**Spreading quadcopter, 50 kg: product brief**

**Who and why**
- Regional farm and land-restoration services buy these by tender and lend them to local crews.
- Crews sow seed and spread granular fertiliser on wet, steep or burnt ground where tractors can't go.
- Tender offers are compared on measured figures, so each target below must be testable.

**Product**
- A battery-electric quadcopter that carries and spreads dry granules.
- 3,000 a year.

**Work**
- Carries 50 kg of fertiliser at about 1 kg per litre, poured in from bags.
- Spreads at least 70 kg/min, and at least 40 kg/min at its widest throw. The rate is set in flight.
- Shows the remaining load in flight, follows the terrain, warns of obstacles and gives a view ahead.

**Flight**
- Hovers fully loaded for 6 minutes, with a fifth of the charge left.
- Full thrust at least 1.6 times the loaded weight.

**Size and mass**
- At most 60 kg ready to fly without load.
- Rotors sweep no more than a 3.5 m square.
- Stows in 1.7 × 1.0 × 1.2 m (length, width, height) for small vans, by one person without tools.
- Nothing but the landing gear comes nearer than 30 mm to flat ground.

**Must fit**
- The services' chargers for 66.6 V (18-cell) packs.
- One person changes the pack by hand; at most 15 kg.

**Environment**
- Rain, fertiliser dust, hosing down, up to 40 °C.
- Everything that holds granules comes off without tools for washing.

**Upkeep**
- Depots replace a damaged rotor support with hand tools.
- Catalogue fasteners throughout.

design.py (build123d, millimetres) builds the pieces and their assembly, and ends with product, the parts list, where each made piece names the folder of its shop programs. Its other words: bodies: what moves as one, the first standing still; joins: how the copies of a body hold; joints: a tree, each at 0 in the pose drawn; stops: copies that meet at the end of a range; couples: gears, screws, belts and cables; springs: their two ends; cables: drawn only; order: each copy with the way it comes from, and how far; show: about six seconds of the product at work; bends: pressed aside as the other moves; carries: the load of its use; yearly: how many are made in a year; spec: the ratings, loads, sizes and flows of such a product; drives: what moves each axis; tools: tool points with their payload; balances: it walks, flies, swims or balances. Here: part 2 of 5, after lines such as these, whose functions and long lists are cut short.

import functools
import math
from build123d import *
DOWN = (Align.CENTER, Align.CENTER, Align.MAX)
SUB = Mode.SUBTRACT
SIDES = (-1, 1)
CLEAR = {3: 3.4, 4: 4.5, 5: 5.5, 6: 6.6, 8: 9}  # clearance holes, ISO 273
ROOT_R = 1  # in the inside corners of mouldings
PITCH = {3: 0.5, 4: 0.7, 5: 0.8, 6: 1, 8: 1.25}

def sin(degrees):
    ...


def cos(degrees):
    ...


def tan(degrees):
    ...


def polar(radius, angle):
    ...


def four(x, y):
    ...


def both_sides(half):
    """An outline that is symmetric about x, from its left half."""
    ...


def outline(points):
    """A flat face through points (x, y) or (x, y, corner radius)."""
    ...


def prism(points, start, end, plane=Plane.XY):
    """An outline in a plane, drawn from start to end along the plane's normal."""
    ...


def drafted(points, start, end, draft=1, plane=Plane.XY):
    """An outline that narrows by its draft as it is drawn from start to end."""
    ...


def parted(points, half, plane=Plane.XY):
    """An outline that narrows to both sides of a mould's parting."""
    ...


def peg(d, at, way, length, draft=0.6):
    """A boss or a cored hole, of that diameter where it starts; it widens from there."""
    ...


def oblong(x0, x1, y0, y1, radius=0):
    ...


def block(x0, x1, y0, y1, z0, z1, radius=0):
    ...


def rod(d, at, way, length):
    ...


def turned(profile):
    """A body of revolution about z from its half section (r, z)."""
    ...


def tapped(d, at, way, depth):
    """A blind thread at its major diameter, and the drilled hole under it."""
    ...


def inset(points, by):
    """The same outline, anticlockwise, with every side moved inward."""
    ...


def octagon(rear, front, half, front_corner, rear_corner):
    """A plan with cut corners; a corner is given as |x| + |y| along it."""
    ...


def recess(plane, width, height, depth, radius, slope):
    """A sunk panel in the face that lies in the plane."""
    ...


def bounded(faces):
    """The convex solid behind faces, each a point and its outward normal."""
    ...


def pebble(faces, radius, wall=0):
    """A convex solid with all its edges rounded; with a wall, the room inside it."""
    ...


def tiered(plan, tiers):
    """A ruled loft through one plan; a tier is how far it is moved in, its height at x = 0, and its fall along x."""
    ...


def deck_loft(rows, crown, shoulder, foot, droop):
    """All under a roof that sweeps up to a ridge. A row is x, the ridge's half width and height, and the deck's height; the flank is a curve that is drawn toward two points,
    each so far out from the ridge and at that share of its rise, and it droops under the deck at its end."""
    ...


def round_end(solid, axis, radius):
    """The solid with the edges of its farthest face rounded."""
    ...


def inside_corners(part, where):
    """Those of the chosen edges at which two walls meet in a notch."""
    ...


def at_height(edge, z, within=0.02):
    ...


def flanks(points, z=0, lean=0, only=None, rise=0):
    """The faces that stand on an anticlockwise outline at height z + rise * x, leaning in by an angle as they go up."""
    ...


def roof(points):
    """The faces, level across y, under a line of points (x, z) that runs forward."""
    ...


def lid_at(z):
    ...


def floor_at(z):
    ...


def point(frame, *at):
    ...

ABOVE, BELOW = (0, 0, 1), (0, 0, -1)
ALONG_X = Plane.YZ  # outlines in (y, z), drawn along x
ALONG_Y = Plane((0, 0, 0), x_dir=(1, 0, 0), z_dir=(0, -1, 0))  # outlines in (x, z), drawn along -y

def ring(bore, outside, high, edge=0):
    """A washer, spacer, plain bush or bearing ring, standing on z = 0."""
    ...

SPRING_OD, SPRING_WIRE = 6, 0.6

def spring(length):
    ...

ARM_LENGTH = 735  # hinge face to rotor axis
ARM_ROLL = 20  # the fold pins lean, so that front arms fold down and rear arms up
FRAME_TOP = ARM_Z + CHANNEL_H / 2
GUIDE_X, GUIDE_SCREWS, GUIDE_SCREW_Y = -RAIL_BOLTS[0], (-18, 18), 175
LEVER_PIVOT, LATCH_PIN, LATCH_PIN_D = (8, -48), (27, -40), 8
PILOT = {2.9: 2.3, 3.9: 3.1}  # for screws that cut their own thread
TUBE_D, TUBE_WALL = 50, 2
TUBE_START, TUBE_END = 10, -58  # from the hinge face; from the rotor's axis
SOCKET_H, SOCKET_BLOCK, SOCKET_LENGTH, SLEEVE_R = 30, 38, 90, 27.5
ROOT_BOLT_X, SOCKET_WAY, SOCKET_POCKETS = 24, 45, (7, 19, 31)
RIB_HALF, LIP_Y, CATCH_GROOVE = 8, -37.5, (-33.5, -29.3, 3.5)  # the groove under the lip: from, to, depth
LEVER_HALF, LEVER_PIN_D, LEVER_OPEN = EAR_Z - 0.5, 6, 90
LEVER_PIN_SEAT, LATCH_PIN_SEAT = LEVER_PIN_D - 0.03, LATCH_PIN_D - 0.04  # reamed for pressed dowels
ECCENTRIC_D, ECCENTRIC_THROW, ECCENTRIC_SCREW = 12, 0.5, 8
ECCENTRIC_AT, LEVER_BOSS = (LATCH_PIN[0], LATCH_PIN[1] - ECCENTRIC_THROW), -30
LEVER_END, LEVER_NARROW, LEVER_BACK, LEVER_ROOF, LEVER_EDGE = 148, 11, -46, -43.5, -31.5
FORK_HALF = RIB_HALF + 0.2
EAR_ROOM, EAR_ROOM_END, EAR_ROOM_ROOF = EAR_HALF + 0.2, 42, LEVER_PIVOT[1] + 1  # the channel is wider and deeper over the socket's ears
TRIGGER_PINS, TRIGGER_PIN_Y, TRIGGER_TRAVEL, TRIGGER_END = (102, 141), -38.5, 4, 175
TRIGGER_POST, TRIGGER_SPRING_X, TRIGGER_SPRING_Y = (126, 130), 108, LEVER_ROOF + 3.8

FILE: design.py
TRIGGER_SPRING, LATCH_PIN_LENGTH = TRIGGER_POST[0] - TRIGGER_SPRING_X, 55


@functools.cache
def make_latch_lever():
    px, py = LEVER_PIVOT
    tail, fork = px - 0.5, 2 * px + 0.05
    with BuildPart() as lever:
        with BuildSketch():
            add(outline([(px, py - tail), (34, py - tail, 20), (62, LEVER_BACK, 20), (LEVER_END, LEVER_BACK), (LEVER_END, LEVER_EDGE, 2), (39, LEVER_EDGE, 8),
                         (33, LEVER_BOSS, 8), (17.3, LEVER_BOSS, 6), (px - tail * sin(41), py + tail * cos(41))]))
            with Locations(LEVER_PIVOT):
                Circle(tail)
        extrude(amount=LEVER_HALF, both=True)
        with BuildSketch(ALONG_Y):
            add(outline(both_sides([(LEVER_END, LEVER_NARROW), (72, LEVER_NARROW, 20), (46, LEVER_HALF, 20), (0, LEVER_HALF)])))
        extrude(amount=60, mode=Mode.INTERSECT)
        add(block(-1, LEVER_END + 1, LEVER_ROOF, 0, -FORK_HALF, FORK_HALF), mode=SUB)
        add(prism(both_sides([(EAR_ROOM_END, EAR_ROOM, 5.5), (-1, EAR_ROOM)]), 0, -EAR_ROOM_ROOF, ALONG_Y), mode=SUB)
        with BuildSketch(ALONG_Y):
            Rectangle(2 * fork, 2 * EAR_ROOM)
            with Locations(*((fork - 1.4, side * (EAR_ROOM - 1.4)) for side in SIDES)):
                Circle(2.1)  # reliefs, so that the fork's end can lie flat on its stop
        extrude(amount=60, mode=SUB)
        add(block(*TRIGGER_POST, LEVER_ROOF, LEVER_ROOF + 7, -3.2, 3.2))  # the spring's seat
        for at, d in ((LEVER_PIVOT, LEVER_PIN_D + 0.05), (ECCENTRIC_AT, ECCENTRIC_D), *(((x, TRIGGER_PIN_Y), 3) for x in TRIGGER_PINS)):
            with Locations(at):
                Hole(d / 2)
        add(rod(4, (*ECCENTRIC_AT, 0), (0, -1, 0), 16), mode=SUB)
    return lever.part


@functools.cache
def make_latch_eccentric():
    with BuildPart() as eccentric:
        Cylinder(ECCENTRIC_D / 2 - 0.015, 2 * LEVER_HALF)
        chamfer(eccentric.edges().filter_by(GeomType.CIRCLE), 0.3)
        with Locations((0, ECCENTRIC_THROW)):
            Hole(LATCH_PIN_SEAT / 2)
    return eccentric.part


def trigger_room(reach=8):
    """For the spring and its seat."""
    floor = -LEVER_ROOF - 7.3
    return drafted(oblong(TRIGGER_SPRING_X, TRIGGER_POST[1] + 0.2, -4.4, 4.4, 1), floor, floor + reach, -0.6, ALONG_Y)


@functools.cache
def make_trigger():
    top, under, lip = LEVER_ROOF + 0.25, -33.7, CATCH_GROOVE[0] + 0.1
    nose, face, half = SOCKET_LENGTH - 3, SOCKET_LENGTH + 0.3, FORK_HALF - 0.3
    with BuildPart() as trigger:
        add(parted([(nose, lip), (face, lip), (face, top), (LEVER_END + 0.3, top), (LEVER_END + 0.3, LEVER_BACK + 2), (LEVER_END + 4, LEVER_BACK), (TRIGGER_END, LEVER_BACK, 2),
                    (TRIGGER_END, -38, 2), (LEVER_END + 10, -38), (LEVER_END + 3, under), (100, under), (96, -29.8), (nose + 2.6, -29.8), (nose, lip + 1)], half))
        add([drafted(oblong(x - TRIGGER_TRAVEL - 1.6, x + 1.6, TRIGGER_PIN_Y - 1.65, TRIGGER_PIN_Y + 1.65, 1.5), 0, side * half, -0.6) for x in TRIGGER_PINS for side in SIDES], mode=SUB)
        thumb = [(LEVER_END - 3, top + 2), (LEVER_END + 2, top + 2), (LEVER_END + 5, LEVER_BACK + 2), (TRIGGER_END - 2, LEVER_BACK + 2), (TRIGGER_END - 2, -40), (LEVER_END + 9, -40),
                 (LEVER_END + 2, under - 2), (LEVER_END - 3, under - 2)]
        for pocket in ([(*corner, 1) for corner in thumb], oblong(face + 1.9, face + 4.3, top + 2, -32.5, 1.1)):
            add([drafted(pocket, side * half, side * 1.2) for side in SIDES], mode=SUB)
        add(trigger_room(), mode=SUB)
    return trigger.part


def make_trigger_spring():
    return spring(TRIGGER_SPRING)


POD_BOLT_X, CABLE_SLOT = -121, (-110, -42, 13)  # the slot from tube to controller and motor: from, to, half width


def arm_tube(roll):
    """Roll-wrapped carbon, bought cut and drilled; in the pod's axes."""
    root = Pos(-ARM_LENGTH, 0, 0)
    with BuildPart() as tube:
        with BuildSketch(ALONG_X.offset(TUBE_END)):
            Circle(TUBE_D / 2)
            Circle(TUBE_D / 2 - TUBE_WALL, mode=SUB)
        extrude(amount=TUBE_START - ARM_LENGTH - TUBE_END)
        add([root * Rot(roll, 0, 0) * rod(5.1, (ROOT_BOLT_X, 0, -30), ABOVE, 60), rod(5.1, (POD_BOLT_X, 0, -30), ABOVE, 60)], mode=SUB)
        add(block(*CABLE_SLOT[:2], -CABLE_SLOT[2], CABLE_SLOT[2], 10, 30, 6), mode=SUB)
    return tube.part


def make_left_tube():
    return arm_tube(-ARM_ROLL)


def make_right_tube():
    return arm_tube(ARM_ROLL)


# ---------------------------------------------------------------- motor pod, in the pod's axes
MOUNT_HALF, MOUNT_TOP, MOUNT_PLATE, MOUNT_GAP = 39, 30, 23, 1
MOUNT_X, SADDLE_END = (-129.5, 42), -54
CLAMP_SCREWS = [(x, side * 32) for x in (-120, -66) for side in SIDES]
MOTOR_SCREWS = four(24, 24)
SHELF_SCREWS = [(-95, -32), (-95, 32)]
COVER_SCREWS = [(-42, -31), (-42, 31), (32, 0)]
CAP_EAR, CAP_PAD, CAP_R = 8, 30.5, 28.5
SHAFT_ROOM = 37


def mount_section():
    with BuildSketch() as section:
        add(outline([(-MOUNT_HALF, MOUNT_GAP, 1), (MOUNT_HALF, MOUNT_GAP, 1), (MOUNT_HALF, MOUNT_TOP, 1), (-MOUNT_HALF, MOUNT_TOP, 1)]))
        Circle(TUBE_D / 2, mode=SUB)
    return section.face()


def cap_section():
    with BuildSketch() as section:
        Circle(CAP_R)
        Rectangle(14, CAP_PAD, align=(Align.CENTER, Align.MAX))
        RectangleRounded(2 * MOUNT_HALF, 2 * CAP_EAR, 1)
        Circle(TUBE_D / 2, mode=SUB)
        split(bisect_by=Plane.XZ.offset(MOUNT_GAP))
    return section.face()


@functools.cache
def make_motor_mount():
    with BuildPart() as mount:
        add(prism(mount_section(), *MOUNT_X, ALONG_X))
        add(block(SADDLE_END, 60, -50, 50, 0, MOUNT_PLATE), mode=SUB)
        add([block(-113, -77, y, y + 30, 0, MOUNT_PLATE, 6) for y in (27.5, -57.5)], mode=SUB)
        add(block(*CABLE_SLOT[:2], -CABLE_SLOT[2], CABLE_SLOT[2], 0, 40, 6), mode=SUB)
        Hole(SHAFT_ROOM / 2)
        for places, d in ((MOTOR_SCREWS, CLEAR[5]), (SHELF_SCREWS + COVER_SCREWS, 4), ([(POD_BOLT_X, 0)], 5)):
            with Locations(*places):
                Hole(d / 2, 40)
        add([tapped(5, (x, y, MOUNT_GAP), ABOVE, 14) for x, y in CLAMP_SCREWS], mode=SUB)
    return mount.part


@functools.cache
def make_mount_cap():
    with BuildPart() as cap:
        add(prism(cap_section(), MOUNT_X[0], SADDLE_END, ALONG_X))
        with Locations(*CLAMP_SCREWS, (POD_BOLT_X, 0)):
            Hole(CLEAR[5] / 2, 40)
    return cap.part


POD_R, POD_FLAT, POD_RIM, POD_BEVEL, POD_BOTTOM, POD_NOSE, POD_TAIL = 78, 72.5, 45, (6.5, 10), -33, 80, -135.5
POD_WALL, POD_DRAFT, SHUT_OFF = 2, 1.5, 3.5
BOX_X, BOX_HALF, BOX_Z, BOX_CEILING, BOX_TOP = (-133, -79), 60, MOUNT_TOP + POD_WALL, 61.5, 70
COLLAR_Z, POD_SEAM, SEAM_GAP = 15, [(-46, MOUNT_TOP), (-41, 15)], 0.3  # collar and cover meet under the controller, and lower round the motor
WAIST = [(-24, POD_FLAT), (BOX_X[1], BOX_HALF + 0.5)]
POD_PLAN = both_sides([(90, POD_FLAT), *WAIST, (POD_TAIL - 0.4, BOX_HALF + 0.5, 3.5)])
KEEL = both_sides([(POD_NOSE, 24), (-20, 45), (POD_TAIL + 3, 45)])
PANELS, PANEL_Z, PANEL_LEAN = oblong(POD_TAIL, -44, -BOX_HALF, BOX_HALF), 24, 20
PANEL_RIBS, RIB_SLANT = (-111, -97, -76), 28
SNOUT, SNOUT_TOP, COLLAR_SEAM_Y = both_sides([(POD_NOSE + 3, 22), (60, 28)]), 23, 30
COLLAR_ANGLES, COLLAR_SCREW_R, NOTCH_Z, NOTCH_HALF, COLLAR_SEAT = (-58, 58), 70.5, 23, 5.5, 11.5
COLLAR_SCREWS, POST_STEP = [polar(COLLAR_SCREW_R, angle) for angle in COLLAR_ANGLES], MOUNT_PLATE - 3.5
POD_INLETS = [side * angle for side in SIDES for angle in (72, 83, 94, 105)]  # the motor's air comes in from below
BOX_MIDDLE, BOX_WALL = sum(BOX_X) / 2, 2
BOX_SCREWS = [(BOX_MIDDLE + x, side * 54) for x in (-5, 15) for side in SIDES]


@functools.cache
def collar_body(wall=0):
    """The bevelled ring with its flats, and the shelf under the controller; with the wall, the room inside them."""
    (wide, high), side = POD_BEVEL, lambda z: POD_R - (z - COLLAR_Z) * tan(POD_DRAFT)
    section = inset([(-10, 0), (side(0), 0), (side(POD_RIM - high), POD_RIM - high), (side(POD_RIM - high) - 2 * wide, POD_RIM + high), (-10, POD_RIM + high)], wall)
    shelf = block(-150, WAIST[0][0] - 2, -80, 80, 5, BOX_Z - wall)
    fairing = pebble(flanks(both_sides(WAIST), BOX_Z + 1, 48, (0, 2)) + [((BOX_X[1] + 0.5, 0, BOX_Z), (-1, 0, tan(POD_DRAFT))), ((-20, 0, 0), (1, 0, 0))] + lid_at(POD_RIM - 4) + floor_at(20), 2.5, wall)
    snout = pebble(flanks(SNOUT, COLLAR_Z, POD_DRAFT) + roof([(POD_R - 2, SNOUT_TOP), (SNOUT[0][0], COLLAR_Z + 1.5)]) + floor_at(0), 2.5, wall)
    notch = round_end(drafted(inset(oblong(COLLAR_SCREW_R - 4.5, 90, -NOTCH_HALF, NOTCH_HALF, 2), -wall), NOTCH_Z - wall, 70, -POD_DRAFT), -Axis.Z, 0.8 + wall)
    lump = turned([(max(r, 0), z) for r, z in section]).fuse(shelf, fairing) & drafted(inset(POD_PLAN, wall - 5 * tan(POD_DRAFT)), COLLAR_Z - 5, POD_RIM + wall, POD_DRAFT)
    return (lump + snout).cut(*(Rot(0, 0, angle) * notch for angle in COLLAR_ANGLES))


def under_seam(gap=0):
    line = [(-200, POD_SEAM[0][1]), *POD_SEAM, (200, COLLAR_Z)]
    return prism([*((x - gap, z - gap) for x, z in line), (200, -100), (-200, -100)], -150, 150, ALONG_Y)


@functools.cache
def make_pod_collar():
    with BuildPart() as collar:
        add(collar_body())
        add([block(50, 90, side * COLLAR_SEAM_Y - 0.7, side * COLLAR_SEAM_Y + 0.7, POD_RIM - POD_BEVEL[1] + 0.5, POD_RIM) - collar_body(0.8) for side in SIDES], mode=SUB)  # the seams of its front
        add(collar_body(POD_WALL), mode=SUB)
        add(under_seam(), mode=SUB)
        add(block(CABLE_SLOT[0], BOX_X[1] - 3.5, -CABLE_SLOT[2], CABLE_SLOT[2], MOUNT_TOP, BOX_Z, 3), mode=SUB)
        for places, d in ((SHELF_SCREWS, CLEAR[4]), (BOX_SCREWS + COLLAR_SCREWS, CLEAR[3])):
            with Locations(*places):
                Hole(d / 2, BOX_Z)
        fillet(inside_corners(collar.part, lambda edge: edge.length > 100 and (edge @ 0.5).Z > BOX_Z + 2), ROOT_R)
    return collar.part


@functools.cache
def pod_body(wall=0):
    """The lump under the collar; with the wall, the room inside it."""
    top, side = lid_at(POD_RIM), lambda radius, z: (radius - wall - (COLLAR_Z - z) * tan(POD_DRAFT), z)
    drum = turned([(0, wall - 2), (50, wall - 2), side(POD_R, 12.5 + 0.6 * wall), side(POD_R, POD_RIM), (0, POD_RIM)]) & bounded(flanks(inset(POD_PLAN, wall + 0.6), COLLAR_Z, -POD_DRAFT, (0, 1, 5, 6)))
    chamfers = flanks(KEEL, -14, -42, (1, 3))
    keel = pebble(flanks(KEEL, 0, -POD_DRAFT, (0, 1, 3, 4, 5)) + flanks(KEEL, 0, -SHUT_OFF, (2,)) + chamfers + flanks(KEEL, -6, -20, (0, 4)) + flanks(KEEL, 2, -18, (5,)) + flanks(KEEL, -10, -33, (2,))
                  + floor_at(POD_BOTTOM) + top, 3, wall) & (turned([(0, -50), side(POD_R - 1, -50), side(POD_R - 1, 50), (0, 50)]) + block(-150, 0, -60, 60, -50, 50))
    panels = pebble(flanks(PANELS, MOUNT_TOP, -POD_DRAFT, (0, 1, 2)) + flanks(PANELS, MOUNT_TOP, -SHUT_OFF, (3,)) + flanks(PANELS, PANEL_Z, -PANEL_LEAN, (0, 2)) + flanks(KEEL, -14, -60, (1, 3))
                    + [((-117, end * BOX_HALF, PANEL_Z), (-0.3, end, -0.53)) for end in SIDES] + floor_at(-20) + flanks(PANELS, 8, -30, (3,)) + top, 2.5, wall)
    waist = pebble(flanks(both_sides(WAIST), MOUNT_TOP, -POD_DRAFT, (0, 2)) + flanks(both_sides(WAIST), 11, -50, (0, 2)) + [((BOX_X[1] + 3, 0, PANEL_Z), (-1, 0, -0.6)), ((-30, 0, COLLAR_Z), (1, 0, -0.3))]
                   + floor_at(-10) + top, 2.5, wall)
    blister = pebble(flanks(oblong(42, 64, -11, 11), POD_BOTTOM, -8) + floor_at(POD_BOTTOM - 4) + lid_at(0), 3, wall)
    snout = pebble(flanks(SNOUT, COLLAR_Z, -POD_DRAFT) + flanks(SNOUT, -3, -33, (3,)) + flanks(SNOUT, -3, -20, (0, 2)) + floor_at(-20) + top, 2.5, wall)
    return drum.fuse(*keel.solids(), panels, waist, blister, snout).clean()


def pod_wells():
    return [peg(8.4, (x, y, POST_STEP), BELOW, 60) for x, y in COVER_SCREWS] + [peg(6.4, (x, y, COLLAR_SEAT), BELOW, 20) for x, y in COLLAR_SCREWS]


@functools.cache
def pod_outside():
    rib = prism([(-3.6, -0.4), (3.6, -0.4), (0, 1.2)], 6, 40, Plane.XZ) & bounded([((0, -6, -0.4), (0, 0.3, 1))])
    ribs = [Pos(x, -BOX_HALF, PANEL_Z) * Rot(90 + PANEL_LEAN, 0, 0) * Rot(0, 0, RIB_SLANT) * rib for x in PANEL_RIBS]
    with BuildPart() as lump:
        add([pod_body(), *(drafted(oblong(x - 1.1, x + 1.1, -16, 16), POD_BOTTOM + 1, POD_BOTTOM - 4, 2) for x in (-22, 8))])
        add([*ribs, *(rib.mirror(Plane.XZ) for rib in ribs)])
        add(pod_wells(), mode=SUB)
    return lump.part


@functools.cache
def make_pod_cover():
    half = CAP_R + 0.6
    with BuildPart() as cover:
        add(pod_outside())
        add(pod_body(POD_WALL), mode=SUB)
        add(under_seam(SEAM_GAP), mode=Mode.INTERSECT)
        add([peg(12.4, (x, y, MOUNT_PLATE), BELOW, 60) & pod_outside() for x, y in COVER_SCREWS])
        add([(Pos(x, y) * turned([(0, 0), (4.9, 0), (4.7, COLLAR_SEAT + 1), (3.6, COLLAR_SEAT + 3), (3.5, NOTCH_Z - POD_WALL), (0, NOTCH_Z - POD_WALL)])) & pod_outside() for x, y in COLLAR_SCREWS])
        add(rod(12, (*COVER_SCREWS[2], MOUNT_PLATE), ABOVE, 5) & rod(TUBE_D, (0, 0, 0), (1, 0, 0), POD_NOSE))  # the front post bears in the mount's groove
        add([rod(CLEAR[4], (x, y, POST_STEP), ABOVE, 7) for x, y in COVER_SCREWS] + [peg(CLEAR[3], (x, y, COLLAR_SEAT), ABOVE, 12) for x, y in COLLAR_SCREWS], mode=SUB)
        add(prism([(-half, -half, half - 1), (half, -half, half - 1), (half + 1.5, 40), (-half - 1.5, 40)], -145, -112, ALONG_X), mode=SUB)  # for the tube and its cap
        add(drafted(oblong(-145, -113, -8.5, 8.5, 2), -20, POD_BOTTOM - 1, 3), mode=SUB)
        add([Rot(0, 0, angle) * drafted(oblong(52, 68.5, -3.5, 3.5, 2.5), 14, -3, 2) for angle in POD_INLETS], mode=SUB)
        fillet(inside_corners(cover.part, lambda edge: edge.length > 60), ROOT_R)
    return cover.part


# The controller's housing is its heat sink: 65 W leave 0.02 m2 in the rotor's wash, 35 K above the air.
BOX_SHOULDER, BOX_VALLEY, VALLEY_DEPTH, MODULE_T = 58.5, 14.5, 3.5, 3.5
BREATHER_X = BOX_X[0] + 9
MODULE_SCREWS = [(BOX_MIDDLE + side * 17.5, side * 45.5) for side in SIDES]
BOSS_PLAN, BOSS_FOOT = oblong(BOX_X[0] - 8, BOX_X[0] + 10, -34, 34), [(BOX_X[0] - 9, BOX_Z + 7), (BOX_X[0] - 0.5, BOX_Z)]  # the raised panel on its inner face


def breather_seat(side, reach=4):
    return peg(8, (BREATHER_X, side * (BOX_HALF - 3), BOX_Z + 6), (0, side, 0), reach, 5)


def box_body(wall=0):
    plan = oblong(*BOX_X, -BOX_HALF, BOX_HALF)
    box = pebble(flanks(plan, BOX_Z, POD_DRAFT) + flanks(plan, BOX_SHOULDER, 42, (0, 2)) + flanks(plan, BOX_TOP - 6, 38, (1, 3)) + lid_at(BOX_CEILING + wall if wall else BOX_TOP) + floor_at(0), 3, wall)
    panel = pebble(flanks(BOSS_PLAN, BOX_Z, POD_DRAFT) + flanks(BOSS_PLAN, BOX_SHOULDER - 4, 50, (0, 2, 3)) + lid_at(BOX_CEILING) + floor_at(BOX_Z - 6), 3, wall)
    return [box, panel & bounded([((BOX_X[0], 0, BOX_Z), (1, 0, tan(POD_DRAFT)))]) if wall else panel]  # the panel is cored by itself, so that the housing stays shut


@functools.cache
def box_casting():
    valley = [(BOX_MIDDLE + side * (BOX_VALLEY + rise), BOX_TOP + rise, 1.5) for side in SIDES for rise in (-VALLEY_DEPTH, 5)[::side]]
    ends = flanks(oblong(*BOX_X, -BOX_HALF, BOX_HALF), BOX_SHOULDER - 1.2, 42, (0, 2))
    with BuildPart() as box:
        add(box_body())
        add(prism(valley, -70, 70, ALONG_Y), mode=SUB)
        add([bounded([(at, -normal), *(((BOX_MIDDLE + side * (BOX_VALLEY - 5), 0, BOX_SHOULDER), (side, 0, -0.05)) for side in SIDES)]) for at, normal in ends], mode=SUB)  # the valley runs down both ends
        add(box_body(BOX_WALL), mode=SUB)
        add([drafted(oblong(x - 4, x + 4, y - math.copysign(4, y), math.copysign(BOX_HALF + 5, y), 3.9), BOX_CEILING, BOX_Z, POD_DRAFT) & box_body(1.2)[0] for x, y in BOX_SCREWS])
        add([drafted(oblong(BOX_X[0], BREATHER_X + 6.5, side * (BOX_HALF - 5.4), side * (BOX_HALF + 5), 2), BOX_CEILING, BOX_Z, POD_DRAFT) & box_body(1.2)[0] for side in SIDES])
        add(prism([(-200, BOSS_FOOT[0][1]), *BOSS_FOOT, (0, BOX_Z), (0, -10), (-200, -10)], -70, 70, ALONG_Y), mode=SUB)
        add([breather_seat(side) for side in SIDES], mode=SUB)
    return box.part


@functools.cache
def make_controller_box():
    with BuildPart() as box:
        add(box_casting())
        add([tapped(3, (x, y, BOX_Z), ABOVE, 7) for x, y in BOX_SCREWS] + [tapped(3, (x, y, BOX_CEILING), ABOVE, 5.3) for x, y in MODULE_SCREWS], mode=SUB)
    return box.part


TERMINAL_Z = BOX_CEILING - MODULE_T - 4


@functools.cache
def make_speed_controller():
    under = BOX_CEILING - MODULE_T
    with BuildPart() as module:
        add(block(BOX_X[0] + 4, BOX_X[1] - 4, -49.5, 49.5, under, BOX_CEILING, 3))
        with Locations((BOX_MIDDLE, 0, under)), GridLocations(36, 13, 2, 2):
            with Locations((0, -27), (0, 27)):
                Box(10, 11, 2.3, align=DOWN)  # transistors
        add([rod(13, (BOX_MIDDLE + x, side * 16, under - 6.4), (0, side, 0), 25) for x in (-6.8, 6.8) for side in SIDES])  # capacitors
        add([block(x - 4, x + 4, -12, 12, TERMINAL_Z, under) for x in (-102, -89)])  # supply and phase terminals
        with Locations(*((x, y, BOX_CEILING) for x, y in MODULE_SCREWS)):
            Hole(CLEAR[3] / 2, MODULE_T)
    return module.part


# ---------------------------------------------------------------- motor: a 134 x 25 outrunner
BEARING = (20, 27, 42, 12)  # 6004: bore, between the rings, outside, width
BEARING_Z = (MOUNT_TOP, 64)
# The bearings are C4. Their outer rings stay tight up to 80 C; the shaft slides in the upper one, which a wave washer preloads with 40 N.
JOURNAL_R, HOUSING_R = BEARING[0] / 2 - 0.01, BEARING[2] / 2 - 0.015  # g6 and P7
PRELOAD_WASHER = (21.4, 25.6, 0.3, 1.4)  # bore, outside, sheet, working height
BOND = 0.02  # the film of retaining compound under stator and yoke
BASE_BOSS, BASE_TOP = (40, 40), 79  # the foot's radius and top
STATOR_Z, STATOR_BORE, STATOR_R, TEETH, POLES = (52, 77), 54, 67, 36, 42
MAGNET_R = (67.5, 70.5)
BELL_R, BELL_Z, BELL_SEAM, BELL_TOP, BELL_WEB, BELL_SPIGOT = 73.5, 47, 87, 95, 4, (72, 82)
BELL_SLOTS, BELL_SLOT_R, BELL_SLOT, BELL_BEVEL = 6, 67.7, (38, 3.4), 7  # the cooling air leaves by arcs in the bevel: their angle and width
HUB_SCREWS, PILOT_D, SHAFT_FLANGE = four(13, 8.5), 12, (20, 83)
HUB_HALF, HUB_TOP, HUB_WAIST = 18, 108, (18, 13)  # the waist's half length and half width
HUB_POST, POST_HALF, POST_TOP = (18.5, 27.9), 14, 118  # the centre piece: two posts, which end each blade's swing
PLATE_Z, PLATE_T, PLATE_BEVEL, PLATE_SEAT = 126.6, 5, 2.5, 3
BLADE_WASHER, BLADE_BOLT_D = (10.5, 20, 2), 10
BLADE_Z = HUB_TOP + BLADE_WASHER[2] + 7
# The pivot bolt goes in from below, and the bell shuts its head in; its shank stands in hub and plate, and a nut on its M5 end holds the plate down.
BOLT_HEAD, BOLT_SHOULDER, BOLT_END = (15, BELL_TOP + 0.3, BELL_TOP + 3.5), PLATE_Z + PLATE_SEAT, PLATE_Z + PLATE_T + 9  # the head: diameter, from, to

BASE_PROFILE = [(BEARING[2] / 2 + 0.5, MOUNT_TOP), (BASE_BOSS[0], MOUNT_TOP), BASE_BOSS, (28.5, BASE_BOSS[1]), (28.5, STATOR_Z[0]), (STATOR_BORE / 2 - BOND, STATOR_Z[0]),
                (STATOR_BORE / 2 - BOND, BASE_TOP - 1), (STATOR_BORE / 2 - 0.6, BASE_TOP), (SHAFT_ROOM / 2, BASE_TOP),
                (SHAFT_ROOM / 2, BEARING_Z[1] + BEARING[3]), (HOUSING_R, BEARING_Z[1] + BEARING[3]), (HOUSING_R, MOUNT_TOP + 0.5)]
YOKE_PROFILE = [(MAGNET_R[1] + 0.55, BELL_Z), (BELL_R - 0.5, BELL_Z), (BELL_R, BELL_Z + 0.5), (BELL_R, BELL_SEAM), (BELL_SPIGOT[0] + 0.3, BELL_SEAM), (BELL_SPIGOT[0], BELL_SEAM - 0.3),
                (BELL_SPIGOT[0], STATOR_Z[1] + 1), (MAGNET_R[1] + 0.05, STATOR_Z[1] + 1), (MAGNET_R[1] + 0.05, BELL_Z + 0.5)]
BELL_PROFILE = [(PILOT_D / 2, BELL_TOP - BELL_WEB), (64.5, BELL_TOP - BELL_WEB), (69.5, BELL_SEAM - 1), (69.5, BELL_SPIGOT[1]), (BELL_SPIGOT[0] - 0.5, BELL_SPIGOT[1]), (BELL_SPIGOT[0] - BOND, BELL_SPIGOT[1] + 1),
                (BELL_SPIGOT[0] - BOND, BELL_SEAM), (BELL_R, BELL_SEAM), (BELL_R, BELL_TOP - BELL_BEVEL + 1), (BELL_R - BELL_BEVEL, BELL_TOP), (PILOT_D / 2, BELL_TOP)]
SHAFT_BOTTOM, SHAFT_TOP, SHAFT_THREAD = MOUNT_TOP, 101, 15
SHAFT_STEP = BEARING_Z[1] + BEARING[3] + PRELOAD_WASHER[3]
SHAFT_PROFILE = [(0, SHAFT_BOTTOM), (BEARING[0] / 2 - 0.6, SHAFT_BOTTOM), (JOURNAL_R, SHAFT_BOTTOM + 1), (JOURNAL_R, SHAFT_STEP), (12.8, SHAFT_STEP),
                 (12.8, SHAFT_FLANGE[1]), (SHAFT_FLANGE[0], SHAFT_FLANGE[1]), (SHAFT_FLANGE[0], BELL_TOP - BELL_WEB), (PILOT_D / 2 - 0.02, BELL_TOP - BELL_WEB),
                 (PILOT_D / 2 - 0.02, SHAFT_TOP - 0.8), (PILOT_D / 2 - 0.8, SHAFT_TOP), (0, SHAFT_TOP)]
SPACER_LENGTH = BEARING_Z[1] - BEARING_Z[0] - BEARING[3]
OUTER_SPACER, THRUST_WASHER = (37.5, 41.9, SPACER_LENGTH), (8.5, 26, 4)


@functools.cache
def make_motor_base():
    with BuildPart() as base:
        revolve(Plane.XZ * outline(BASE_PROFILE), Axis.Z)
        with Locations(*MOTOR_SCREWS):
            Hole(2.5, BASE_BOSS[1])
    return base.part


@functools.cache
def make_stator_core():
    with BuildPart() as core:
        with BuildSketch(Plane.XY.offset(STATOR_Z[0])):
            Circle(51)
            with PolarLocations(57.5, TEETH):
                Rectangle(15, 4.2)
            with PolarLocations(STATOR_R - 1.15, TEETH):
                Rectangle(2, 9)
            Circle(46, mode=SUB)
            Circle(30)
            with PolarLocations(38, 6):
                Rectangle(18, 4)
            Circle(STATOR_BORE / 2, mode=SUB)
        extrude(amount=STATOR_Z[1] - STATOR_Z[0])
    return core.part


WINDING_Z = STATOR_Z[0] - 4

@functools.cache
def make_stator_winding():
    with BuildPart() as winding:
        with BuildSketch(*(Plane(Rot(0, 0, 360 / TEETH * k) * Plane.YZ.offset(51.5).location) for k in range(TEETH))):
            with Locations((0, sum(STATOR_Z) / 2)):
                Rectangle(8.4, STATOR_Z[1] - STATOR_Z[0] + 6)
                Rectangle(4.2, STATOR_Z[1] - STATOR_Z[0], mode=SUB)
        extrude(amount=13)
        add(Pos(0, 0, WINDING_Z) * ring(104, 114, 2))  # the ring of connections
    return winding.part


@functools.cache
def make_magnet_ring():
    with BuildPart() as magnets:
        with BuildSketch(Plane.XY.offset(STATOR_Z[0])):
            Circle(MAGNET_R[1])
            Circle(MAGNET_R[0], mode=SUB)
            with PolarLocations(MAGNET_R[0], POLES):
                Rectangle(4.5, 1.6, mode=SUB)
        extrude(amount=STATOR_Z[1] - STATOR_Z[0])
    return magnets.part


@functools.cache
def make_rotor_yoke():
    with BuildPart() as yoke:
        revolve(Plane.XZ * outline(YOKE_PROFILE), Axis.Z)
    return yoke.part


@functools.cache
def make_rotor_bell():
    with BuildPart() as bell:
        revolve(Plane.XZ * outline(BELL_PROFILE), Axis.Z)
        with Locations(*((x, y, BELL_TOP) for x, y in HUB_SCREWS)):
            Hole(CLEAR[5] / 2, BELL_WEB)
        with BuildSketch(Plane.XY.offset(BELL_TOP)):
            for k in range(BELL_SLOTS):
                SlotArc(Edge.make_circle(BELL_SLOT_R, start_angle=360 / BELL_SLOTS * (k + 0.5) - BELL_SLOT[0] / 2, end_angle=360 / BELL_SLOTS * (k + 0.5) + BELL_SLOT[0] / 2), BELL_SLOT[1])
        extrude(amount=BELL_SEAM - 1 - BELL_TOP, mode=SUB)
    return bell.part


@functools.cache
def make_rotor_shaft():
    with BuildPart() as shaft:
        revolve(Plane.XZ * outline(SHAFT_PROFILE), Axis.Z)
        add(tapped(8, (0, 0, SHAFT_BOTTOM), ABOVE, SHAFT_THREAD), mode=SUB)
        add([rod(5, (x, y, SHAFT_FLANGE[1]), ABOVE, 10) for x, y in HUB_SCREWS], mode=SUB)
    return shaft.part


@functools.cache
def make_preload_washer():
    bore, outside, sheet, high = PRELOAD_WASHER
    wave = (high - sheet) / 2
    rims = [Edge.make_spline([(*polar(d / 2, a), wave + wave * cos(3 * a)) for a in range(0, 360, 10)], periodic=True) for d in (bore, outside)]
    with BuildPart() as washer:
        extrude(Face.make_surface_from_curves(*rims), amount=sheet, dir=ABOVE)
    return washer.part


def make_outer_spacer():
    return ring(*OUTER_SPACER, 0.3)


def make_thrust_washer():
    return ring(*THRUST_WASHER, 0.3)


@functools.cache
def make_hub():
    long, wide = HUB_WAIST
    with BuildPart() as hub:
        with BuildSketch(Plane.XY.offset(BELL_TOP)):
            SlotCenterToCenter(2 * BLADE_PIVOT, 2 * HUB_HALF)
            with GridLocations(0, 2 * wide + 20, 1, 2):
                RectangleRounded(2 * long, 20, 5.2, mode=SUB)
        extrude(amount=HUB_TOP - BELL_TOP)
        with BuildSketch(Plane.XY.offset(HUB_TOP)):
            with GridLocations(sum(HUB_POST), 0, 2, 1):
                RectangleRounded(HUB_POST[1] - HUB_POST[0], 2 * POST_HALF, 2.5)
        extrude(amount=POST_TOP - HUB_TOP)
        with Locations((0, 0, HUB_TOP)):
            Hole(PILOT_D / 2)
            with Locations(*HUB_SCREWS):
                Hole(CLEAR[5] / 2)
        with Locations(Plane((0, 0, BELL_TOP), x_dir=(1, 0, 0), z_dir=BELOW)), GridLocations(2 * BLADE_PIVOT, 0, 2, 1):
            CounterBoreHole(BLADE_BOLT_D / 2, BOLT_HEAD[0] / 2 + 0.5, BOLT_HEAD[2] - BELL_TOP)
    return hub.part


def hub_plate_blank():
    with BuildPart() as plate:
        with BuildSketch():
            SlotCenterToCenter(2 * BLADE_PIVOT, 2 * HUB_HALF)
        extrude(amount=PLATE_T)
    return plate.part


@functools.cache
def make_hub_plate():
    with BuildPart() as plate:
        add(hub_plate_blank())
        chamfer(plate.faces().sort_by(Axis.Z)[-1].edges(), PLATE_BEVEL)
        with Locations(Plane.YX), GridLocations(0, 2 * BLADE_PIVOT, 1, 2):
            CounterBoreHole(CLEAR[5] / 2, BLADE_BOLT_D / 2, PLATE_SEAT)
    return plate.part


def bolt_profile(shank, end):
    """Half the pivot bolt's section, with these diameters."""
    d, low, high = BOLT_HEAD
    return [(0, low), (d / 2 - 0.4, low), (d / 2, low + 0.4), (d / 2, high), (shank / 2, high), (shank / 2, BOLT_SHOULDER - 0.5), (shank / 2 - 0.5, BOLT_SHOULDER), (end / 2, BOLT_SHOULDER),
            (end / 2, BOLT_END - 0.5), (end / 2 - 0.4, BOLT_END), (0, BOLT_END)]


BOLT_SHANK, BOLT_BLANK, BOLT_THREAD = BLADE_BOLT_D - 0.03, 5 - 0.65 * PITCH[5], BOLT_SHOULDER + 1.5  # ground; before the thread is rolled; where that begins


@functools.cache
def make_blade_bolt():
    with BuildPart() as bolt:
        revolve(Plane.XZ * outline(bolt_profile(BOLT_SHANK, 5)), Axis.Z)
        add(Pos(0, 0, BOLT_SHOULDER) * ring(BOLT_BLANK, 6, BOLT_THREAD - BOLT_SHOULDER), mode=SUB)
    return bolt.part


# ---------------------------------------------------------------- blades: 56 x 20 inch
BLADE_PIVOT = 46  # from the rotor's axis
BLADE_EYE_R, BLADE_EYE_H, BLADE_SHANK = 18, 14, 26
BLADE_BUSH = (BLADE_BOLT_D, 12, 12)  # wrapped bush: bore, outside, length
# from the pivot; leading edge y, z; trailing edge y, z; thickness; camber; fullness (1 an aerofoil, 0 a rounded bar)
BLADE_ROWS = [(12, 17, 0, -17, 0, 13.4, 0, 0), (26, 17, 0, -17, 0, 13.4, 0, 0), (48, 24, 4, -28, -5, 13.6, 1, 0.5), (84, 35, 10, -53, -13, 13.6, 2.5, 1),
              (140, 40, 13, -60, -16, 13, 3, 1), (230, 40, 13, -50, -11, 11, 2.7, 1), (350, 36, 11, -37, -5, 8.5, 2.2, 1), (470, 32, 7.5, -28, -3, 6, 1.7, 1),
              (560, 27, 2.5, -23, -4.5, 4.2, 1.3, 1), (620, 19, -4, -22, -9.5, 3, 1, 1), (650, 11, -11, -24, -15, 2.4, 0.7, 1), (665, 4, -16, -26, -19, 2, 0.5, 1)]
BLADE_LAND = 1  # the blunt edges, on which the mould parts


def blade_skin(x, lead_y, lead_z, trail_y, trail_z, thick, camber, full):
    """The upper and the lower line of a section, from the leading edge back."""
    upper, lower = [], []
    for k in range(11):
        t = (1 - cos(18 * k)) / 2
        foil = 3.08 * math.sqrt(t * (1 - t) ** 3)
        half = BLADE_LAND / 2 + (thick - BLADE_LAND) / 2 * (full * foil + (1 - full) * (4 * t * (1 - t)) ** 0.3)
        y, z = lead_y + t * (trail_y - lead_y), lead_z + t * (trail_z - lead_z) + 4 * camber * t * (1 - t)
        upper.append((x, y, z + half))
        lower.append((x, y, z - half))
    return [Edge.make_spline([Vector(p) for p in line], parameters=list(range(11))) for line in (upper, lower)]


def blade_section(*row):
    upper, lower = blade_skin(*row)
    return Wire([upper, Edge.make_line(upper @ 1, lower @ 1), lower, Edge.make_line(lower @ 0, upper @ 0)])


def blade_stations():
    """The rows at even steps, and at half steps in the root, so that the loft runs fair."""
    rows = BLADE_ROWS
    rates = [[(v - u) / (b[0] - a[0]) for u, v in zip(a, b)] for a, b in zip(rows, rows[1:])]
    slopes = [rates[0], *([2 * p * q / (p + q) if p * q > 0 else 0 for p, q in zip(a, b)] for a, b in zip(rates, rates[1:])), rates[-1]]
    stations = []
    for i in sorted([*range(36), 0.5, 1.5]):
        x = rows[0][0] + (rows[-1][0] - rows[0][0]) * i / 35
        k = max(n for n in range(len(rows) - 1) if rows[n][0] <= x)
        h = rows[k + 1][0] - rows[k][0]
        t = (x - rows[k][0]) / h
        stations.append([(1 + 2 * t) * (1 - t) ** 2 * a + t * (1 - t) ** 2 * h * p + t * t * (3 - 2 * t) * b + t * t * (t - 1) * h * q
                         for a, b, p, q in zip(rows[k], rows[k + 1], slopes[k], slopes[k + 1])])
    return stations


def blade_eye(skin=0, high=BLADE_EYE_H):
    with BuildPart() as eye:
        with BuildSketch() as plan:
            Circle(BLADE_EYE_R - skin)
            Rectangle(BLADE_SHANK - skin, 2 * (BLADE_EYE_R - skin), align=(Align.MIN, Align.CENTER))
            fillet(plan.vertices().group_by(Axis.X)[-1], 10 - skin)
            split(bisect_by=Plane.YZ.offset(0.3 - BLADE_EYE_R + skin))  # a flat for the gate
        extrude(amount=high / 2, both=True, taper=1)
    return eye.part


# One shot of that thickness would void, so the blade is moulded over a core of the same nylon
# The core sits on the mould's pin, and small pips keep it in the middle; they are not drawn
CORE_SHARE, CORE_EDGE, CORE_STATIONS = 1 / 3, 4, 26  # of the thickness; the skin round its edges; how far out it runs


def mean_line(row, t):
    _, lead_y, lead_z, trail_y, trail_z, _, camber, _ = row
    return lead_y + t * (trail_y - lead_y), lead_z + t * (trail_z - lead_z) + 4 * camber * t * (1 - t)


def core_stations():
    stations = []
    for row in blade_stations()[:CORE_STATIONS]:
        x, lead_y, _, trail_y, _, thick, camber, full = row
        front, back = CORE_EDGE / (lead_y - trail_y), 0.88 - 0.1 * full
        stations.append([x, *mean_line(row, front), *mean_line(row, back), thick * CORE_SHARE, camber * (back - front) ** 2, full])
    return stations


def core_eye():
    return blade_eye(CORE_EDGE, BLADE_EYE_H * CORE_SHARE)


def core_gate():
    """The stub that is left where the core's gate is cut off."""
    flat = 0.3 - BLADE_EYE_R + CORE_EDGE
    return block(flat - 0.1, flat + 0.5, -2.5, 2.5, -1.1, 1.1)


def blade_loft(stations):
    return Solid.make_loft([blade_section(*row) for row in stations])


@functools.cache
def make_blade_core_ccw():
    with BuildPart() as core:
        add([core_eye(), blade_loft(core_stations())])
        Hole(BLADE_BUSH[1] / 2)
    return core.part


@functools.cache
def make_blade_ccw():
    with BuildPart() as blade:
        add([blade_eye(), blade_loft(blade_stations())])
        add(core_eye() + core_gate() + blade_loft(core_stations()), mode=SUB)
        Hole(BLADE_BUSH[1] / 2)
    return blade.part


@functools.cache
def make_blade_cw():
    with BuildPart() as blade:
        add(make_blade_ccw().mirror(Plane.XZ))
    return blade.part


@functools.cache
def make_blade_core_cw():
    with BuildPart() as core:
        add(make_blade_core_ccw().mirror(Plane.XZ))
    return core.part


# ---------------------------------------------------------------- hopper and lid
HOPPER_WALL, HOPPER_EDGE = 3, 9
SEAT_Z, NECK_TOP = 595, 846
NECK = octagon(-94, 220, 200, 365, 243)  # rear, front, half width, front corner, rear corner
SHOULDER = octagon(-104, 250, 243, 377, 293)
SHOULDER_Z = (618, 762, 784)  # where the sides begin and end, and the foot of the neck
WELL = both_sides([(228, 96), (85, 140), (-62, 140), (-85, 117)])  # the plan below the frame
WELL_BOTTOM, HOPPER_BOTTOM = 228, 192
SPREADER_X = 72
OUTLET_D = 136
MOUTH = [(x, y, 12) for x, y in inset(NECK, 17)]
PANEL_DEPTH, PANEL_SLOPE = 6, 40


def hopper_panels():
    """Each sunk panel: the plane of its face, its width, height and corner radius."""
    def on(x, y, z, normal):
        return Plane((x, y, z), x_dir=(-normal[1], normal[0], 0), z_dir=(*normal, 0))
    panels = [(on(250, 0, 692, (1, 0)), 200, 116, 16), (on(228, 0, 262, (1, 0)), 124, 46, 8)]
    for side in SIDES:
        panels += [(on(x, 243 * side, 688, (0, side)), 36, 88, 7) for x in (11, 77)]
        panels += [(on(190, 187 * side, 690, (1, side)), 110, 122, 18), (on(228, 50 * side, 356, (1, 0)), 46, 84, 7)]
        panels += [(on(-10, 140 * side, z, (0, side)), 58, high, 7) for z, high in ((284, 64), (400, 104))]
        (x0, y0), (x1, y1) = WELL[:2]
        panels.append((on(x1 + 0.2 * (x0 - x1), (y1 + 0.2 * (y0 - y1)) * side, 400, (y1 - y0, (x0 - x1) * side)), 30, 300, 7))  # the flute down each front flank
    return panels


@functools.cache
def hopper_body(wall=0):
    """The outside as the mould gives it; with the wall, the room inside."""
    low, high, foot = SHOULDER_Z
    shoulder = pebble(flanks(SHOULDER) + floor_at(SEAT_Z) + lid_at(foot + 6) + flanks(SHOULDER, high, 58, (1, 5)) + flanks(SHOULDER, high + 6, 55, (7,))
                      + flanks(SHOULDER, low, -63, (1, 5)), HOPPER_EDGE, wall)
    neck = pebble(flanks(NECK) + floor_at(low) + lid_at(NECK_TOP), HOPPER_EDGE, wall)
    well = pebble(flanks(WELL) + flanks(WELL, WELL_BOTTOM, -50) + floor_at(HOPPER_BOTTOM) + lid_at(high), HOPPER_EDGE, wall)
    coves = [pebble(flanks(WELL, SEAT_Z - 5, -45) + floor_at(SEAT_Z - 30) + lid_at(SEAT_Z + 20) + flanks(inset(SHOULDER, 4)), HOPPER_EDGE, wall),
             pebble(flanks(NECK, foot + 9, 45) + floor_at(high - 20) + lid_at(foot + 30) + flanks(inset(SHOULDER, 8), only=(1, 5, 7)) + flanks(inset(SHOULDER, 2), only=(0, 2, 3, 4, 6)), HOPPER_EDGE, wall)]
    grow = wall * (1 / cos(PANEL_SLOPE) - tan(PANEL_SLOPE))
    sunk = [recess(plane.offset(-wall), w + 2 * grow, h + 2 * grow, PANEL_DEPTH, r + grow, PANEL_SLOPE) for plane, w, h, r in hopper_panels()]
    return shoulder.fuse(neck, well, *coves).cut(*sunk).solid()


def hopper_holes():
    """Where each drilled hole starts, its direction and its diameter."""
    holes = [((x, y, SEAT_Z), ABOVE, CLEAR[6]) for x, y in SADDLE_BOLT_AT]
    holes += [(point(SPREADER, x, y, HOPPER_BOTTOM), ABOVE, CLEAR[5]) for x, y in RING_SCREWS]
    holes += [(point(LID_CATCH, CATCH_BACK, y, z), (-1, 0, 0), CLEAR[4]) for y, z in CATCH_SCREWS]
    return holes + [(point(hinge, HINGE_REACH, y, z), (1, 0, 0), CLEAR[4]) for hinge in LID_HINGES for y, z in HINGE_SCREWS]


def make_hopper():
    with BuildPart() as hopper:
        add(hopper_body())
        add(hopper_body(HOPPER_WALL), mode=SUB)
        add(prism(MOUTH, NECK_TOP - 10, NECK_TOP + 1), mode=SUB)
        add(rod(OUTLET_D, (SPREADER_X, 0, HOPPER_BOTTOM - 1), ABOVE, 8), mode=SUB)
        add([rod(d, at, way, 8) for at, way, d in hopper_holes()], mode=SUB)
    return hopper.part


LID_Z, LID_HEIGHT, LID_WALL, LID_EDGE = 830, 24, 2.5, 5
LID = octagon(-101, 227, 207, 375, 253)
LID_SKIRT = 13
LID_WELL, LID_WELL_DEPTH, LID_WELL_SLOPE = octagon(-12, 146, 128, 242, 108), 21, 35
DRAFT = 3  # of the textured covers


@functools.cache
def lid_body(wall=0):
    """The lid as a lump, its rim on z = 0; with the wall, the room inside it."""
    top = pebble(flanks(LID, 0, DRAFT) + flanks(LID, LID_SKIRT - 1, 45) + lid_at(LID_HEIGHT) + floor_at(-30), LID_EDGE, wall)
    well = pebble(flanks(LID_WELL, LID_HEIGHT, -LID_WELL_SLOPE) + floor_at(LID_HEIGHT - LID_WELL_DEPTH) + lid_at(60), LID_EDGE, -wall)
    rim = pebble(flanks(LID_WELL, LID_HEIGHT - 3, -65) + floor_at(LID_HEIGHT - 10) + lid_at(60), LID_EDGE, -wall)
    return (top - well - rim).solid()


def make_lid():
    axis, in_lid = LID_AXIS[0], Pos(0, 0, -LID_Z) * LID_CATCH
    with BuildPart() as cheek:
        with BuildSketch(ALONG_Y):
            with Locations((axis, 0)):
                Circle(HINGE_R)
            add(outline([(axis, 0), (LID[3][0] + 1.5, 0), (LID[3][0] + 1.5, 9), (axis - 1.5, HINGE_R - 0.3)]))
        extrude(amount=HINGE_CHEEK, both=True)
        add(prism([(side * (HINGE_CHEEK / 2 - abs(z) * tan(1)), z) for side in SIDES for z in (-10, 0, 10)[::side]], axis - 10, axis + 20, ALONG_X), mode=Mode.INTERSECT)
    lip = prism([hook(CATCH_BARB - 3, -0.2), (*hook(KEEPER_X, -0.2), 0.5), (KEEPER_X + 0.1, CATCH_HOOK - 7), (KEEPER_X - 1, CATCH_HOOK - 6)], -40, 40, ALONG_Y)  # the catch hooks over it
    with BuildPart() as lid:
        add([lid_body(), in_lid * (lip & drafted(oblong(-20, 0, -TONGUE_HALF - 2, TONGUE_HALF + 2), 10, 30, DRAFT))])
        add(lid_body(LID_WALL), mode=SUB)
        split(bisect_by=Plane.XY)
        add([Pos(0, hinge.position.Y + side * (HINGE_HALF + 0.3 + HINGE_CHEEK / 2)) * cheek.part for hinge in LID_HINGES for side in SIDES])
        add([lid_pin_hole(side) for side in SIDES], mode=SUB)
    return lid.part


def lid_pin_hole(side):
    return rod(HINGE_PIN + 0.3, (LID_AXIS[0], side * (LID_HINGES[1].position.Y - HINGE_HALF - 6), 0), (0, side, 0), 200)


# ---------------------------------------------------------------- nose and tail
COVER_WALL, SKIRT_DRAFT = 2, 2
NOSE, NOSE_FALL = Pos(250, 0, 574), 0.07  # the seam between cover and tray falls toward the front
NOSE_FRONT = [(212, 113, 70), (187, 173, 50), (126, 209, 80)]
NOSE_PLAN = both_sides([*NOSE_FRONT, (-14, 209, 14), (-14, 154, 20), (5, 133, 8)])
NOSE_BAND = (both_sides([*NOSE_FRONT, (2, 209, 45), (-60, 150, 45)]), 52, -0.21, 27)  # the bevel round the deck: its plan, its foot at x = 0, its fall, its lean
NOSE_ROWS = [(-25, 81, 103, 77), (40, 63, 100, 63), (100, 53, 86, 49), (160, 53, 60, 36), (220, 60, 20, 20)]
BROW_X, BROW_R, BROW_RISE = -28, 100, 3.5
ANTENNAS, ANTENNA_TOP, ANTENNA_D, ANTENNA_BLEND = [(357, -165), (357, 165)], 657, 41, 9
NOSE_TRAY_PLAN = both_sides([(211, 112, 68), (186, 172, 48), (125, 208, 12), (112, 208, 8), (90, 160, 12)])
NOSE_BELLY, BELLY_RIM = both_sides([(151, 56), (146, 94), (119, 163), (56, 168), (42, 146)]), [(87, 69), (92, 92 * NOSE_FALL)]  # behind this step it runs on under the frame
NOSE_TRAY_DEPTH, NOSE_BELLY_DEPTH, BELLY_ARCH = 57, 119, (48, 106)  # the arch between the belly's two cheeks: half width, depth
TAIL = Pos(-295, 0, FRAME_TOP + 1) * Rot(0, 0, 180)  # x runs aft
TAIL_REAR = [(144, 92, 200), (139, 165, 32), (106, 195, 36)]
TAIL_PLAN = both_sides([*TAIL_REAR, (0, 184, 8)])
TAIL_BAND = (both_sides([*TAIL_REAR, (-106, 173, 40)]), 39, -0.05, 36)
TAIL_ROWS, TAIL_BAY = [(-10, 56, 71, 47), (45, 56, 73, 50), (100, 56, 66, 47), (155, 56, 49, 39)], (14, 56, 32)  # the bay behind the battery's plug: depth, half width, floor
TAIL_TRAY_PLAN, TAIL_TRAY_DEPTH = both_sides([(143, 92, 198), (138, 164, 30), (105, 194, 34), (59, 189, 10), (27, 146, 10)]), 47
SEAM = Pos(0, 0, -0.4) * Rot(180, 0, 0)
NOSE_TRAY, TAIL_TRAY = NOSE * SEAM, TAIL * SEAM
DECK_Z, DECK_T, DECK_SPACER = FRAME_TOP + 6, 2, (6.4, 11, 6)
NOSE_POSTS, TAIL_POSTS = [(368, -122), (368, 122)], [(-385, -122), (-385, 122)]
POST_D, POST_LEAD, POST_FLOOR, POST_WELL = 8.4, 21, 3, 11


def hood(plan, band, wall):
    """An upright skirt under a leaning band."""
    edge, foot, fall, lean = band
    skirt = drafted(inset(plan, wall - 20 * tan(SKIRT_DRAFT)), -20, 120, SKIRT_DRAFT)
    return skirt & tiered(edge, [(1.5 + wall / cos(lean) + max(rise, -10) * tan(lean), foot + rise, fall) for rise in (-100, -10, 62)])


def sunk(wall):
    """From a sloping roof to its inside."""
    return Pos(0, 0, -1.1 * wall)


@functools.cache
def nose_body(wall=0):
    deck = sunk(wall) * deck_loft(NOSE_ROWS, 1.5, (42, 0.12), (70, 0.1), 10)
    brow = (Pos(0, 0, BROW_RISE) * deck) & (Pos(BROW_X, 0, -1.3 * wall) * turned([(0, 60), (BROW_R + 42, 60), (BROW_R - 18, 110), (0, 110)]))
    lump, trim = deck, hood(NOSE_PLAN, NOSE_BAND, wall)
    for top in (Vector(point(NOSE.inverse(), x, y, ANTENNA_TOP - wall)) for x, y in ANTENNAS):
        lump += round_end(peg(ANTENNA_D - 2 * wall, top, BELOW, 60, 4), Axis.Z, 2.5 - wall)
        lump = lump.fillet(ANTENNA_BLEND + wall, [edge for edge in lump.edges().filter_by(GeomType.BSPLINE) if (edge @ 0.5 - top).length < 50])
        trim += rod(ANTENNA_D + 8, top - (0, 0, 60), ABOVE, 62)
    return ((lump + brow) & trim).solid()


@functools.cache
def tail_body(wall=0):
    deep, half, floor = TAIL_BAY
    bay = pebble(flanks(oblong(-30, deep, -half, half), floor, -DRAFT) + floor_at(floor) + lid_at(110), 3, -wall)
    return ((sunk(wall) * deck_loft(TAIL_ROWS, 2, (50, 0.9), (42, 0.2), 3) & hood(TAIL_PLAN, TAIL_BAND, wall)) - bay).solid()


def rim(fall=0):
    return Plane((0, 0, 0), z_dir=(fall, 0, 1))


def cover(body, frame, posts, fall=0):
    with BuildPart() as shell:
        add(body())
        add(body(COVER_WALL), mode=SUB)
        split(bisect_by=rim(fall))
        for foot in (Vector(point(frame.inverse(), x, y, DECK_Z + DECK_T)) for x, y in posts):
            high = (Edge.make_line(foot, foot + (0, 0, 100)) & body(COVER_WALL)).length
            add(peg(POST_D, foot, ABOVE, high + 5) & Pos(0, 0, 1) * body(COVER_WALL))
            add([peg(5, foot, ABOVE, POST_LEAD, -0.6), peg(PILOT[3.9] + 0.2, foot + (0, 0, POST_LEAD), ABOVE, high - POST_LEAD - 2, -0.5)], mode=SUB)
            fillet(inside_corners(shell.part, lambda edge: edge.length > 3 * POST_D and (edge @ 0.5 - foot - Vector(0, 0, high)).length < POST_D), 0.8)
        fillet(inside_corners(shell.part, lambda edge: edge.length > 100 and (edge @ 0.5).Z > 40), ROOT_R)
    return shell.part


def make_nose_cover():
    return cover(nose_body, NOSE, NOSE_POSTS, NOSE_FALL)


def make_tail_cover():
    return cover(tail_body, TAIL, TAIL_POSTS)


def tray(plan, depth, wall, fall=0):
    return round_end(tiered(plan, [(wall - 12 * tan(SHUT_OFF), -12, fall), (wall + (depth - wall) * tan(SHUT_OFF), depth - wall, fall)]), Axis.Z, 3.5 - wall)


def tray_wells(frame, posts, wall=0):
    """The wells through which the screws go in; with the wall, their outsides."""
    return [peg(POST_WELL + 2 * wall, point(frame.inverse(), x, y, DECK_Z - (0 if wall else POST_FLOOR)), ABOVE, 150) for x, y in posts]


def tray_shell(body, frame, posts, open_side):
    with BuildPart(mode=Mode.PRIVATE) as shell:
        add(body())
        add([body(COVER_WALL), *open_side], mode=SUB)
        add([post & body(1) for post in tray_wells(frame, posts, 1.6)])
        for x, y, _ in (point(frame.inverse(), *post, DECK_Z) for post in posts):
            fillet(inside_corners(shell.part, lambda edge: math.dist(tuple(edge @ 0.5)[:2], (x, y)) < POST_WELL), ROOT_R)
        add(tray_wells(frame, posts) + [rod(CLEAR[4], point(frame.inverse(), x, y, DECK_Z), ABOVE, POST_FLOOR) for x, y in posts], mode=SUB)
    return shell.part


@functools.cache
def nose_tray_body(wall=0):
    """Upside down."""
    band = tray(NOSE_TRAY_PLAN, NOSE_TRAY_DEPTH, wall, NOSE_FALL)
    chin = pebble([((211, 0, 27), (-1, 0, -tan(16))), *(((208, side * 72, 27), (-1, side, -0.6)) for side in SIDES), ((260, 0, 0), (1, 0, 0))] + floor_at(10) + lid_at(100), 2, -wall)
    bevel = pebble([((199, 0, 67), (-1, 0, -1)), *(((182, side * 72, 67), (-1, side, -1.9)) for side in SIDES), ((260, 0, 0), (1, 0, 0))] + floor_at(52) + lid_at(85), 2, -wall)
    belly = pebble(flanks(NOSE_BELLY, NOSE_BELLY_DEPTH, DRAFT, rise=NOSE_FALL) + flanks(NOSE_BELLY, NOSE_BELLY_DEPTH - 7, 45, (2, 3, 5, 6), NOSE_FALL)
                   + [((0, 0, NOSE_BELLY_DEPTH), (-NOSE_FALL, 0, 1))] + floor_at(-20), 3, wall)
    half, depth = BELLY_ARCH
    arch = pebble(flanks(oblong(0, 200, -half, half), depth, -58) + floor_at(depth) + lid_at(150), 4, -wall)
    return (band - chin - bevel + (belly - arch)).solid()


def over_nose_tray():
    (_, low), _ = BELLY_RIM
    return prism([(-50, low), *BELLY_RIM, (300, 300 * NOSE_FALL), (300, -90), (-50, -90)], -300, 300, ALONG_Y)


def make_nose_tray():
    with BuildPart() as tray:
        add(tray_shell(nose_tray_body, NOSE_TRAY, NOSE_POSTS, [over_nose_tray()]))
        for x, y, d in ((CAMERA_X, -CAMERA_SCREW_Y, CLEAR[4]), (CAMERA_X, CAMERA_SCREW_Y, CLEAR[4]), (CAMERA_X, 0, 8), (124, -100, 5), (124, 100, 5)):  # the camera's screws and lead, and drains
            add(rod(d, (x, y, 0), ABOVE, 150), mode=SUB)
        fillet(inside_corners(tray.part, lambda edge: at_height(edge, NOSE_TRAY_DEPTH + 8.5, 4)), ROOT_R)
    return tray.part


TRAY_NOTCH = (80, 40)  # open to the rim, so that the tray comes off a wired aircraft: half length, depth


def make_tail_tray():
    half, depth = TRAY_NOTCH
    with BuildPart() as tray:
        add(tray_shell(tail_tray_body, TAIL_TRAY, TAIL_POSTS, [block(0, 200, -250, 250, -20, 0), drafted(oblong(15, 40, -half, half), 0, depth, DRAFT)]))
    return tray.part


@functools.cache
def tail_tray_body(wall=0):
    return tray(TAIL_TRAY_PLAN, TAIL_TRAY_DEPTH, wall)


CAMERA_X = 179
CAMERA = NOSE_TRAY * Pos(CAMERA_X, 0, NOSE_TRAY_DEPTH + CAMERA_X * NOSE_FALL) * Rot(180, math.degrees(math.atan(NOSE_FALL)), 0)
CAMERA_SCREW_Y = 22


def make_antenna():
    with BuildPart() as antenna:
        Cylinder(14, 20, align=DOWN)
        Cylinder(3, 26, align=DOWN)
    return antenna.part


def make_camera():
    with BuildPart() as camera:
        add(block(-14, 14, -32, 32, -12, 0, 4))
        add([rod(38, (-14, 0, -28), (1, 0, 0), 30), rod(22, (16, 0, -28), (1, 0, 0), 5)])
        add([rod(30, (-14, side * 38, -30), (1, 0, 0), 24) for side in SIDES])  # the lamps
        add(block(-12, 2, -38, 38, -34, -10))
        add([rod(24, (9, side * 38, -30), (1, 0, 0), 2) for side in SIDES] + [rod(4, (0, side * CAMERA_SCREW_Y, 0), BELOW, 9) for side in SIDES], mode=SUB)
    return camera.part


# ---------------------------------------------------------------- catches and hinges
# A catch has its pin along y, x away from what it holds, and its hook up.
CATCH_HALF, TONGUE_HALF, CATCH_CHEEK, CATCH_PIN, CATCH_PIN_LENGTH, CATCH_OPEN = 36, 23, 3.4, 3, 16, 12
CATCH_LUG = CATCH_HALF + 0.3 + CATCH_CHEEK
CATCH_HOOK, CATCH_SHOULDER, CATCH_BARB, CATCH_TAIL, CATCH_T = 22, 16.5, -7, -11.5, 1.7
CATCH_BACK, CATCH_WALL, CATCH_SPRING_Z, CATCH_SEAT = -10.5, -7.5, -7.5, 1
CATCH_SPRING = 2 * CATCH_SEAT - CATCH_T - CATCH_WALL
BASE_HALF, BASE_Z, CATCH_SCREWS = 55, (-12.5, 4), [(-48, -4), (48, -4)]
LID_CATCH = Pos(NECK[0][0] - CATCH_BACK, 0, 825.5)
GUIDES = [Pos(GUIDE_X, side * 134, 585) * Rot(0, 0, 90 * side) for side in (1, -1)]
BATTERY_CATCH = GUIDES[1]  # on the right only, which leaves a hand free to lift
GUIDE_SEAT = BASE_Z[1]  # the battery's lug rests this far above the pin
KEEPER_X, CATCH_UNDERCUT, CATCH_HEEL = -4.3, 16, (-6.5, -1.4, 0.9)  # the heel stops the shut catch: its end, underside and top


def hook(x, above=0):
    """A point of the face on which a catch holds. The face is square to the line from the pin, so that no pull opens it."""
    return x, CATCH_HOOK + above + (x - (CATCH_BARB + KEEPER_X) / 2) * tan(CATCH_UNDERCUT)


def catch_spring_seat(reach=CATCH_SEAT + 0.5):
    return peg(SPRING_OD + 0.5, (CATCH_SEAT - CATCH_T, 0, CATCH_SPRING_Z), (-1, 0, 0), reach, 1)


@functools.cache
def make_catch():
    end, under, top = CATCH_HEEL
    with BuildPart() as catch:
        add(parted(oblong(-CATCH_T, CATCH_T, CATCH_TAIL, CATCH_SHOULDER, 1), CATCH_HALF, ALONG_Y) + parted(oblong(end, 0, under, top), 16, ALONG_Y))
        add([peg(6.2, (0, 0, 0), (0, side, 0), CATCH_HALF, -0.55) for side in SIDES])
        add(parted([(0.2 - CATCH_T, CATCH_SHOULDER - 3), (CATCH_T - 0.8, CATCH_SHOULDER - 3), (CATCH_T - 0.8, CATCH_HOOK), (-0.6, CATCH_HOOK + 7.5, 1), (-3.4, CATCH_HOOK + 7.5, 1), hook(CATCH_BARB, 0.9),
                    hook(CATCH_BARB), (*hook(-2.2), 1)], TONGUE_HALF, ALONG_Y))  # the tongue, with a ramp that the closing lid rides down
        add([catch_spring_seat(), *(peg(CATCH_PIN + 0.05, (0, side * (CATCH_LUG - CATCH_PIN_LENGTH - 1), 0), (0, side, 0), CATCH_PIN_LENGTH) for side in SIDES)], mode=SUB)
    return catch.part


def make_catch_spring():
    return spring(CATCH_SPRING)


def catch_pin_hole(side):
    return rod(CATCH_PIN, (0, side * (CATCH_HALF - 1), 0), (0, side, 0), 60)
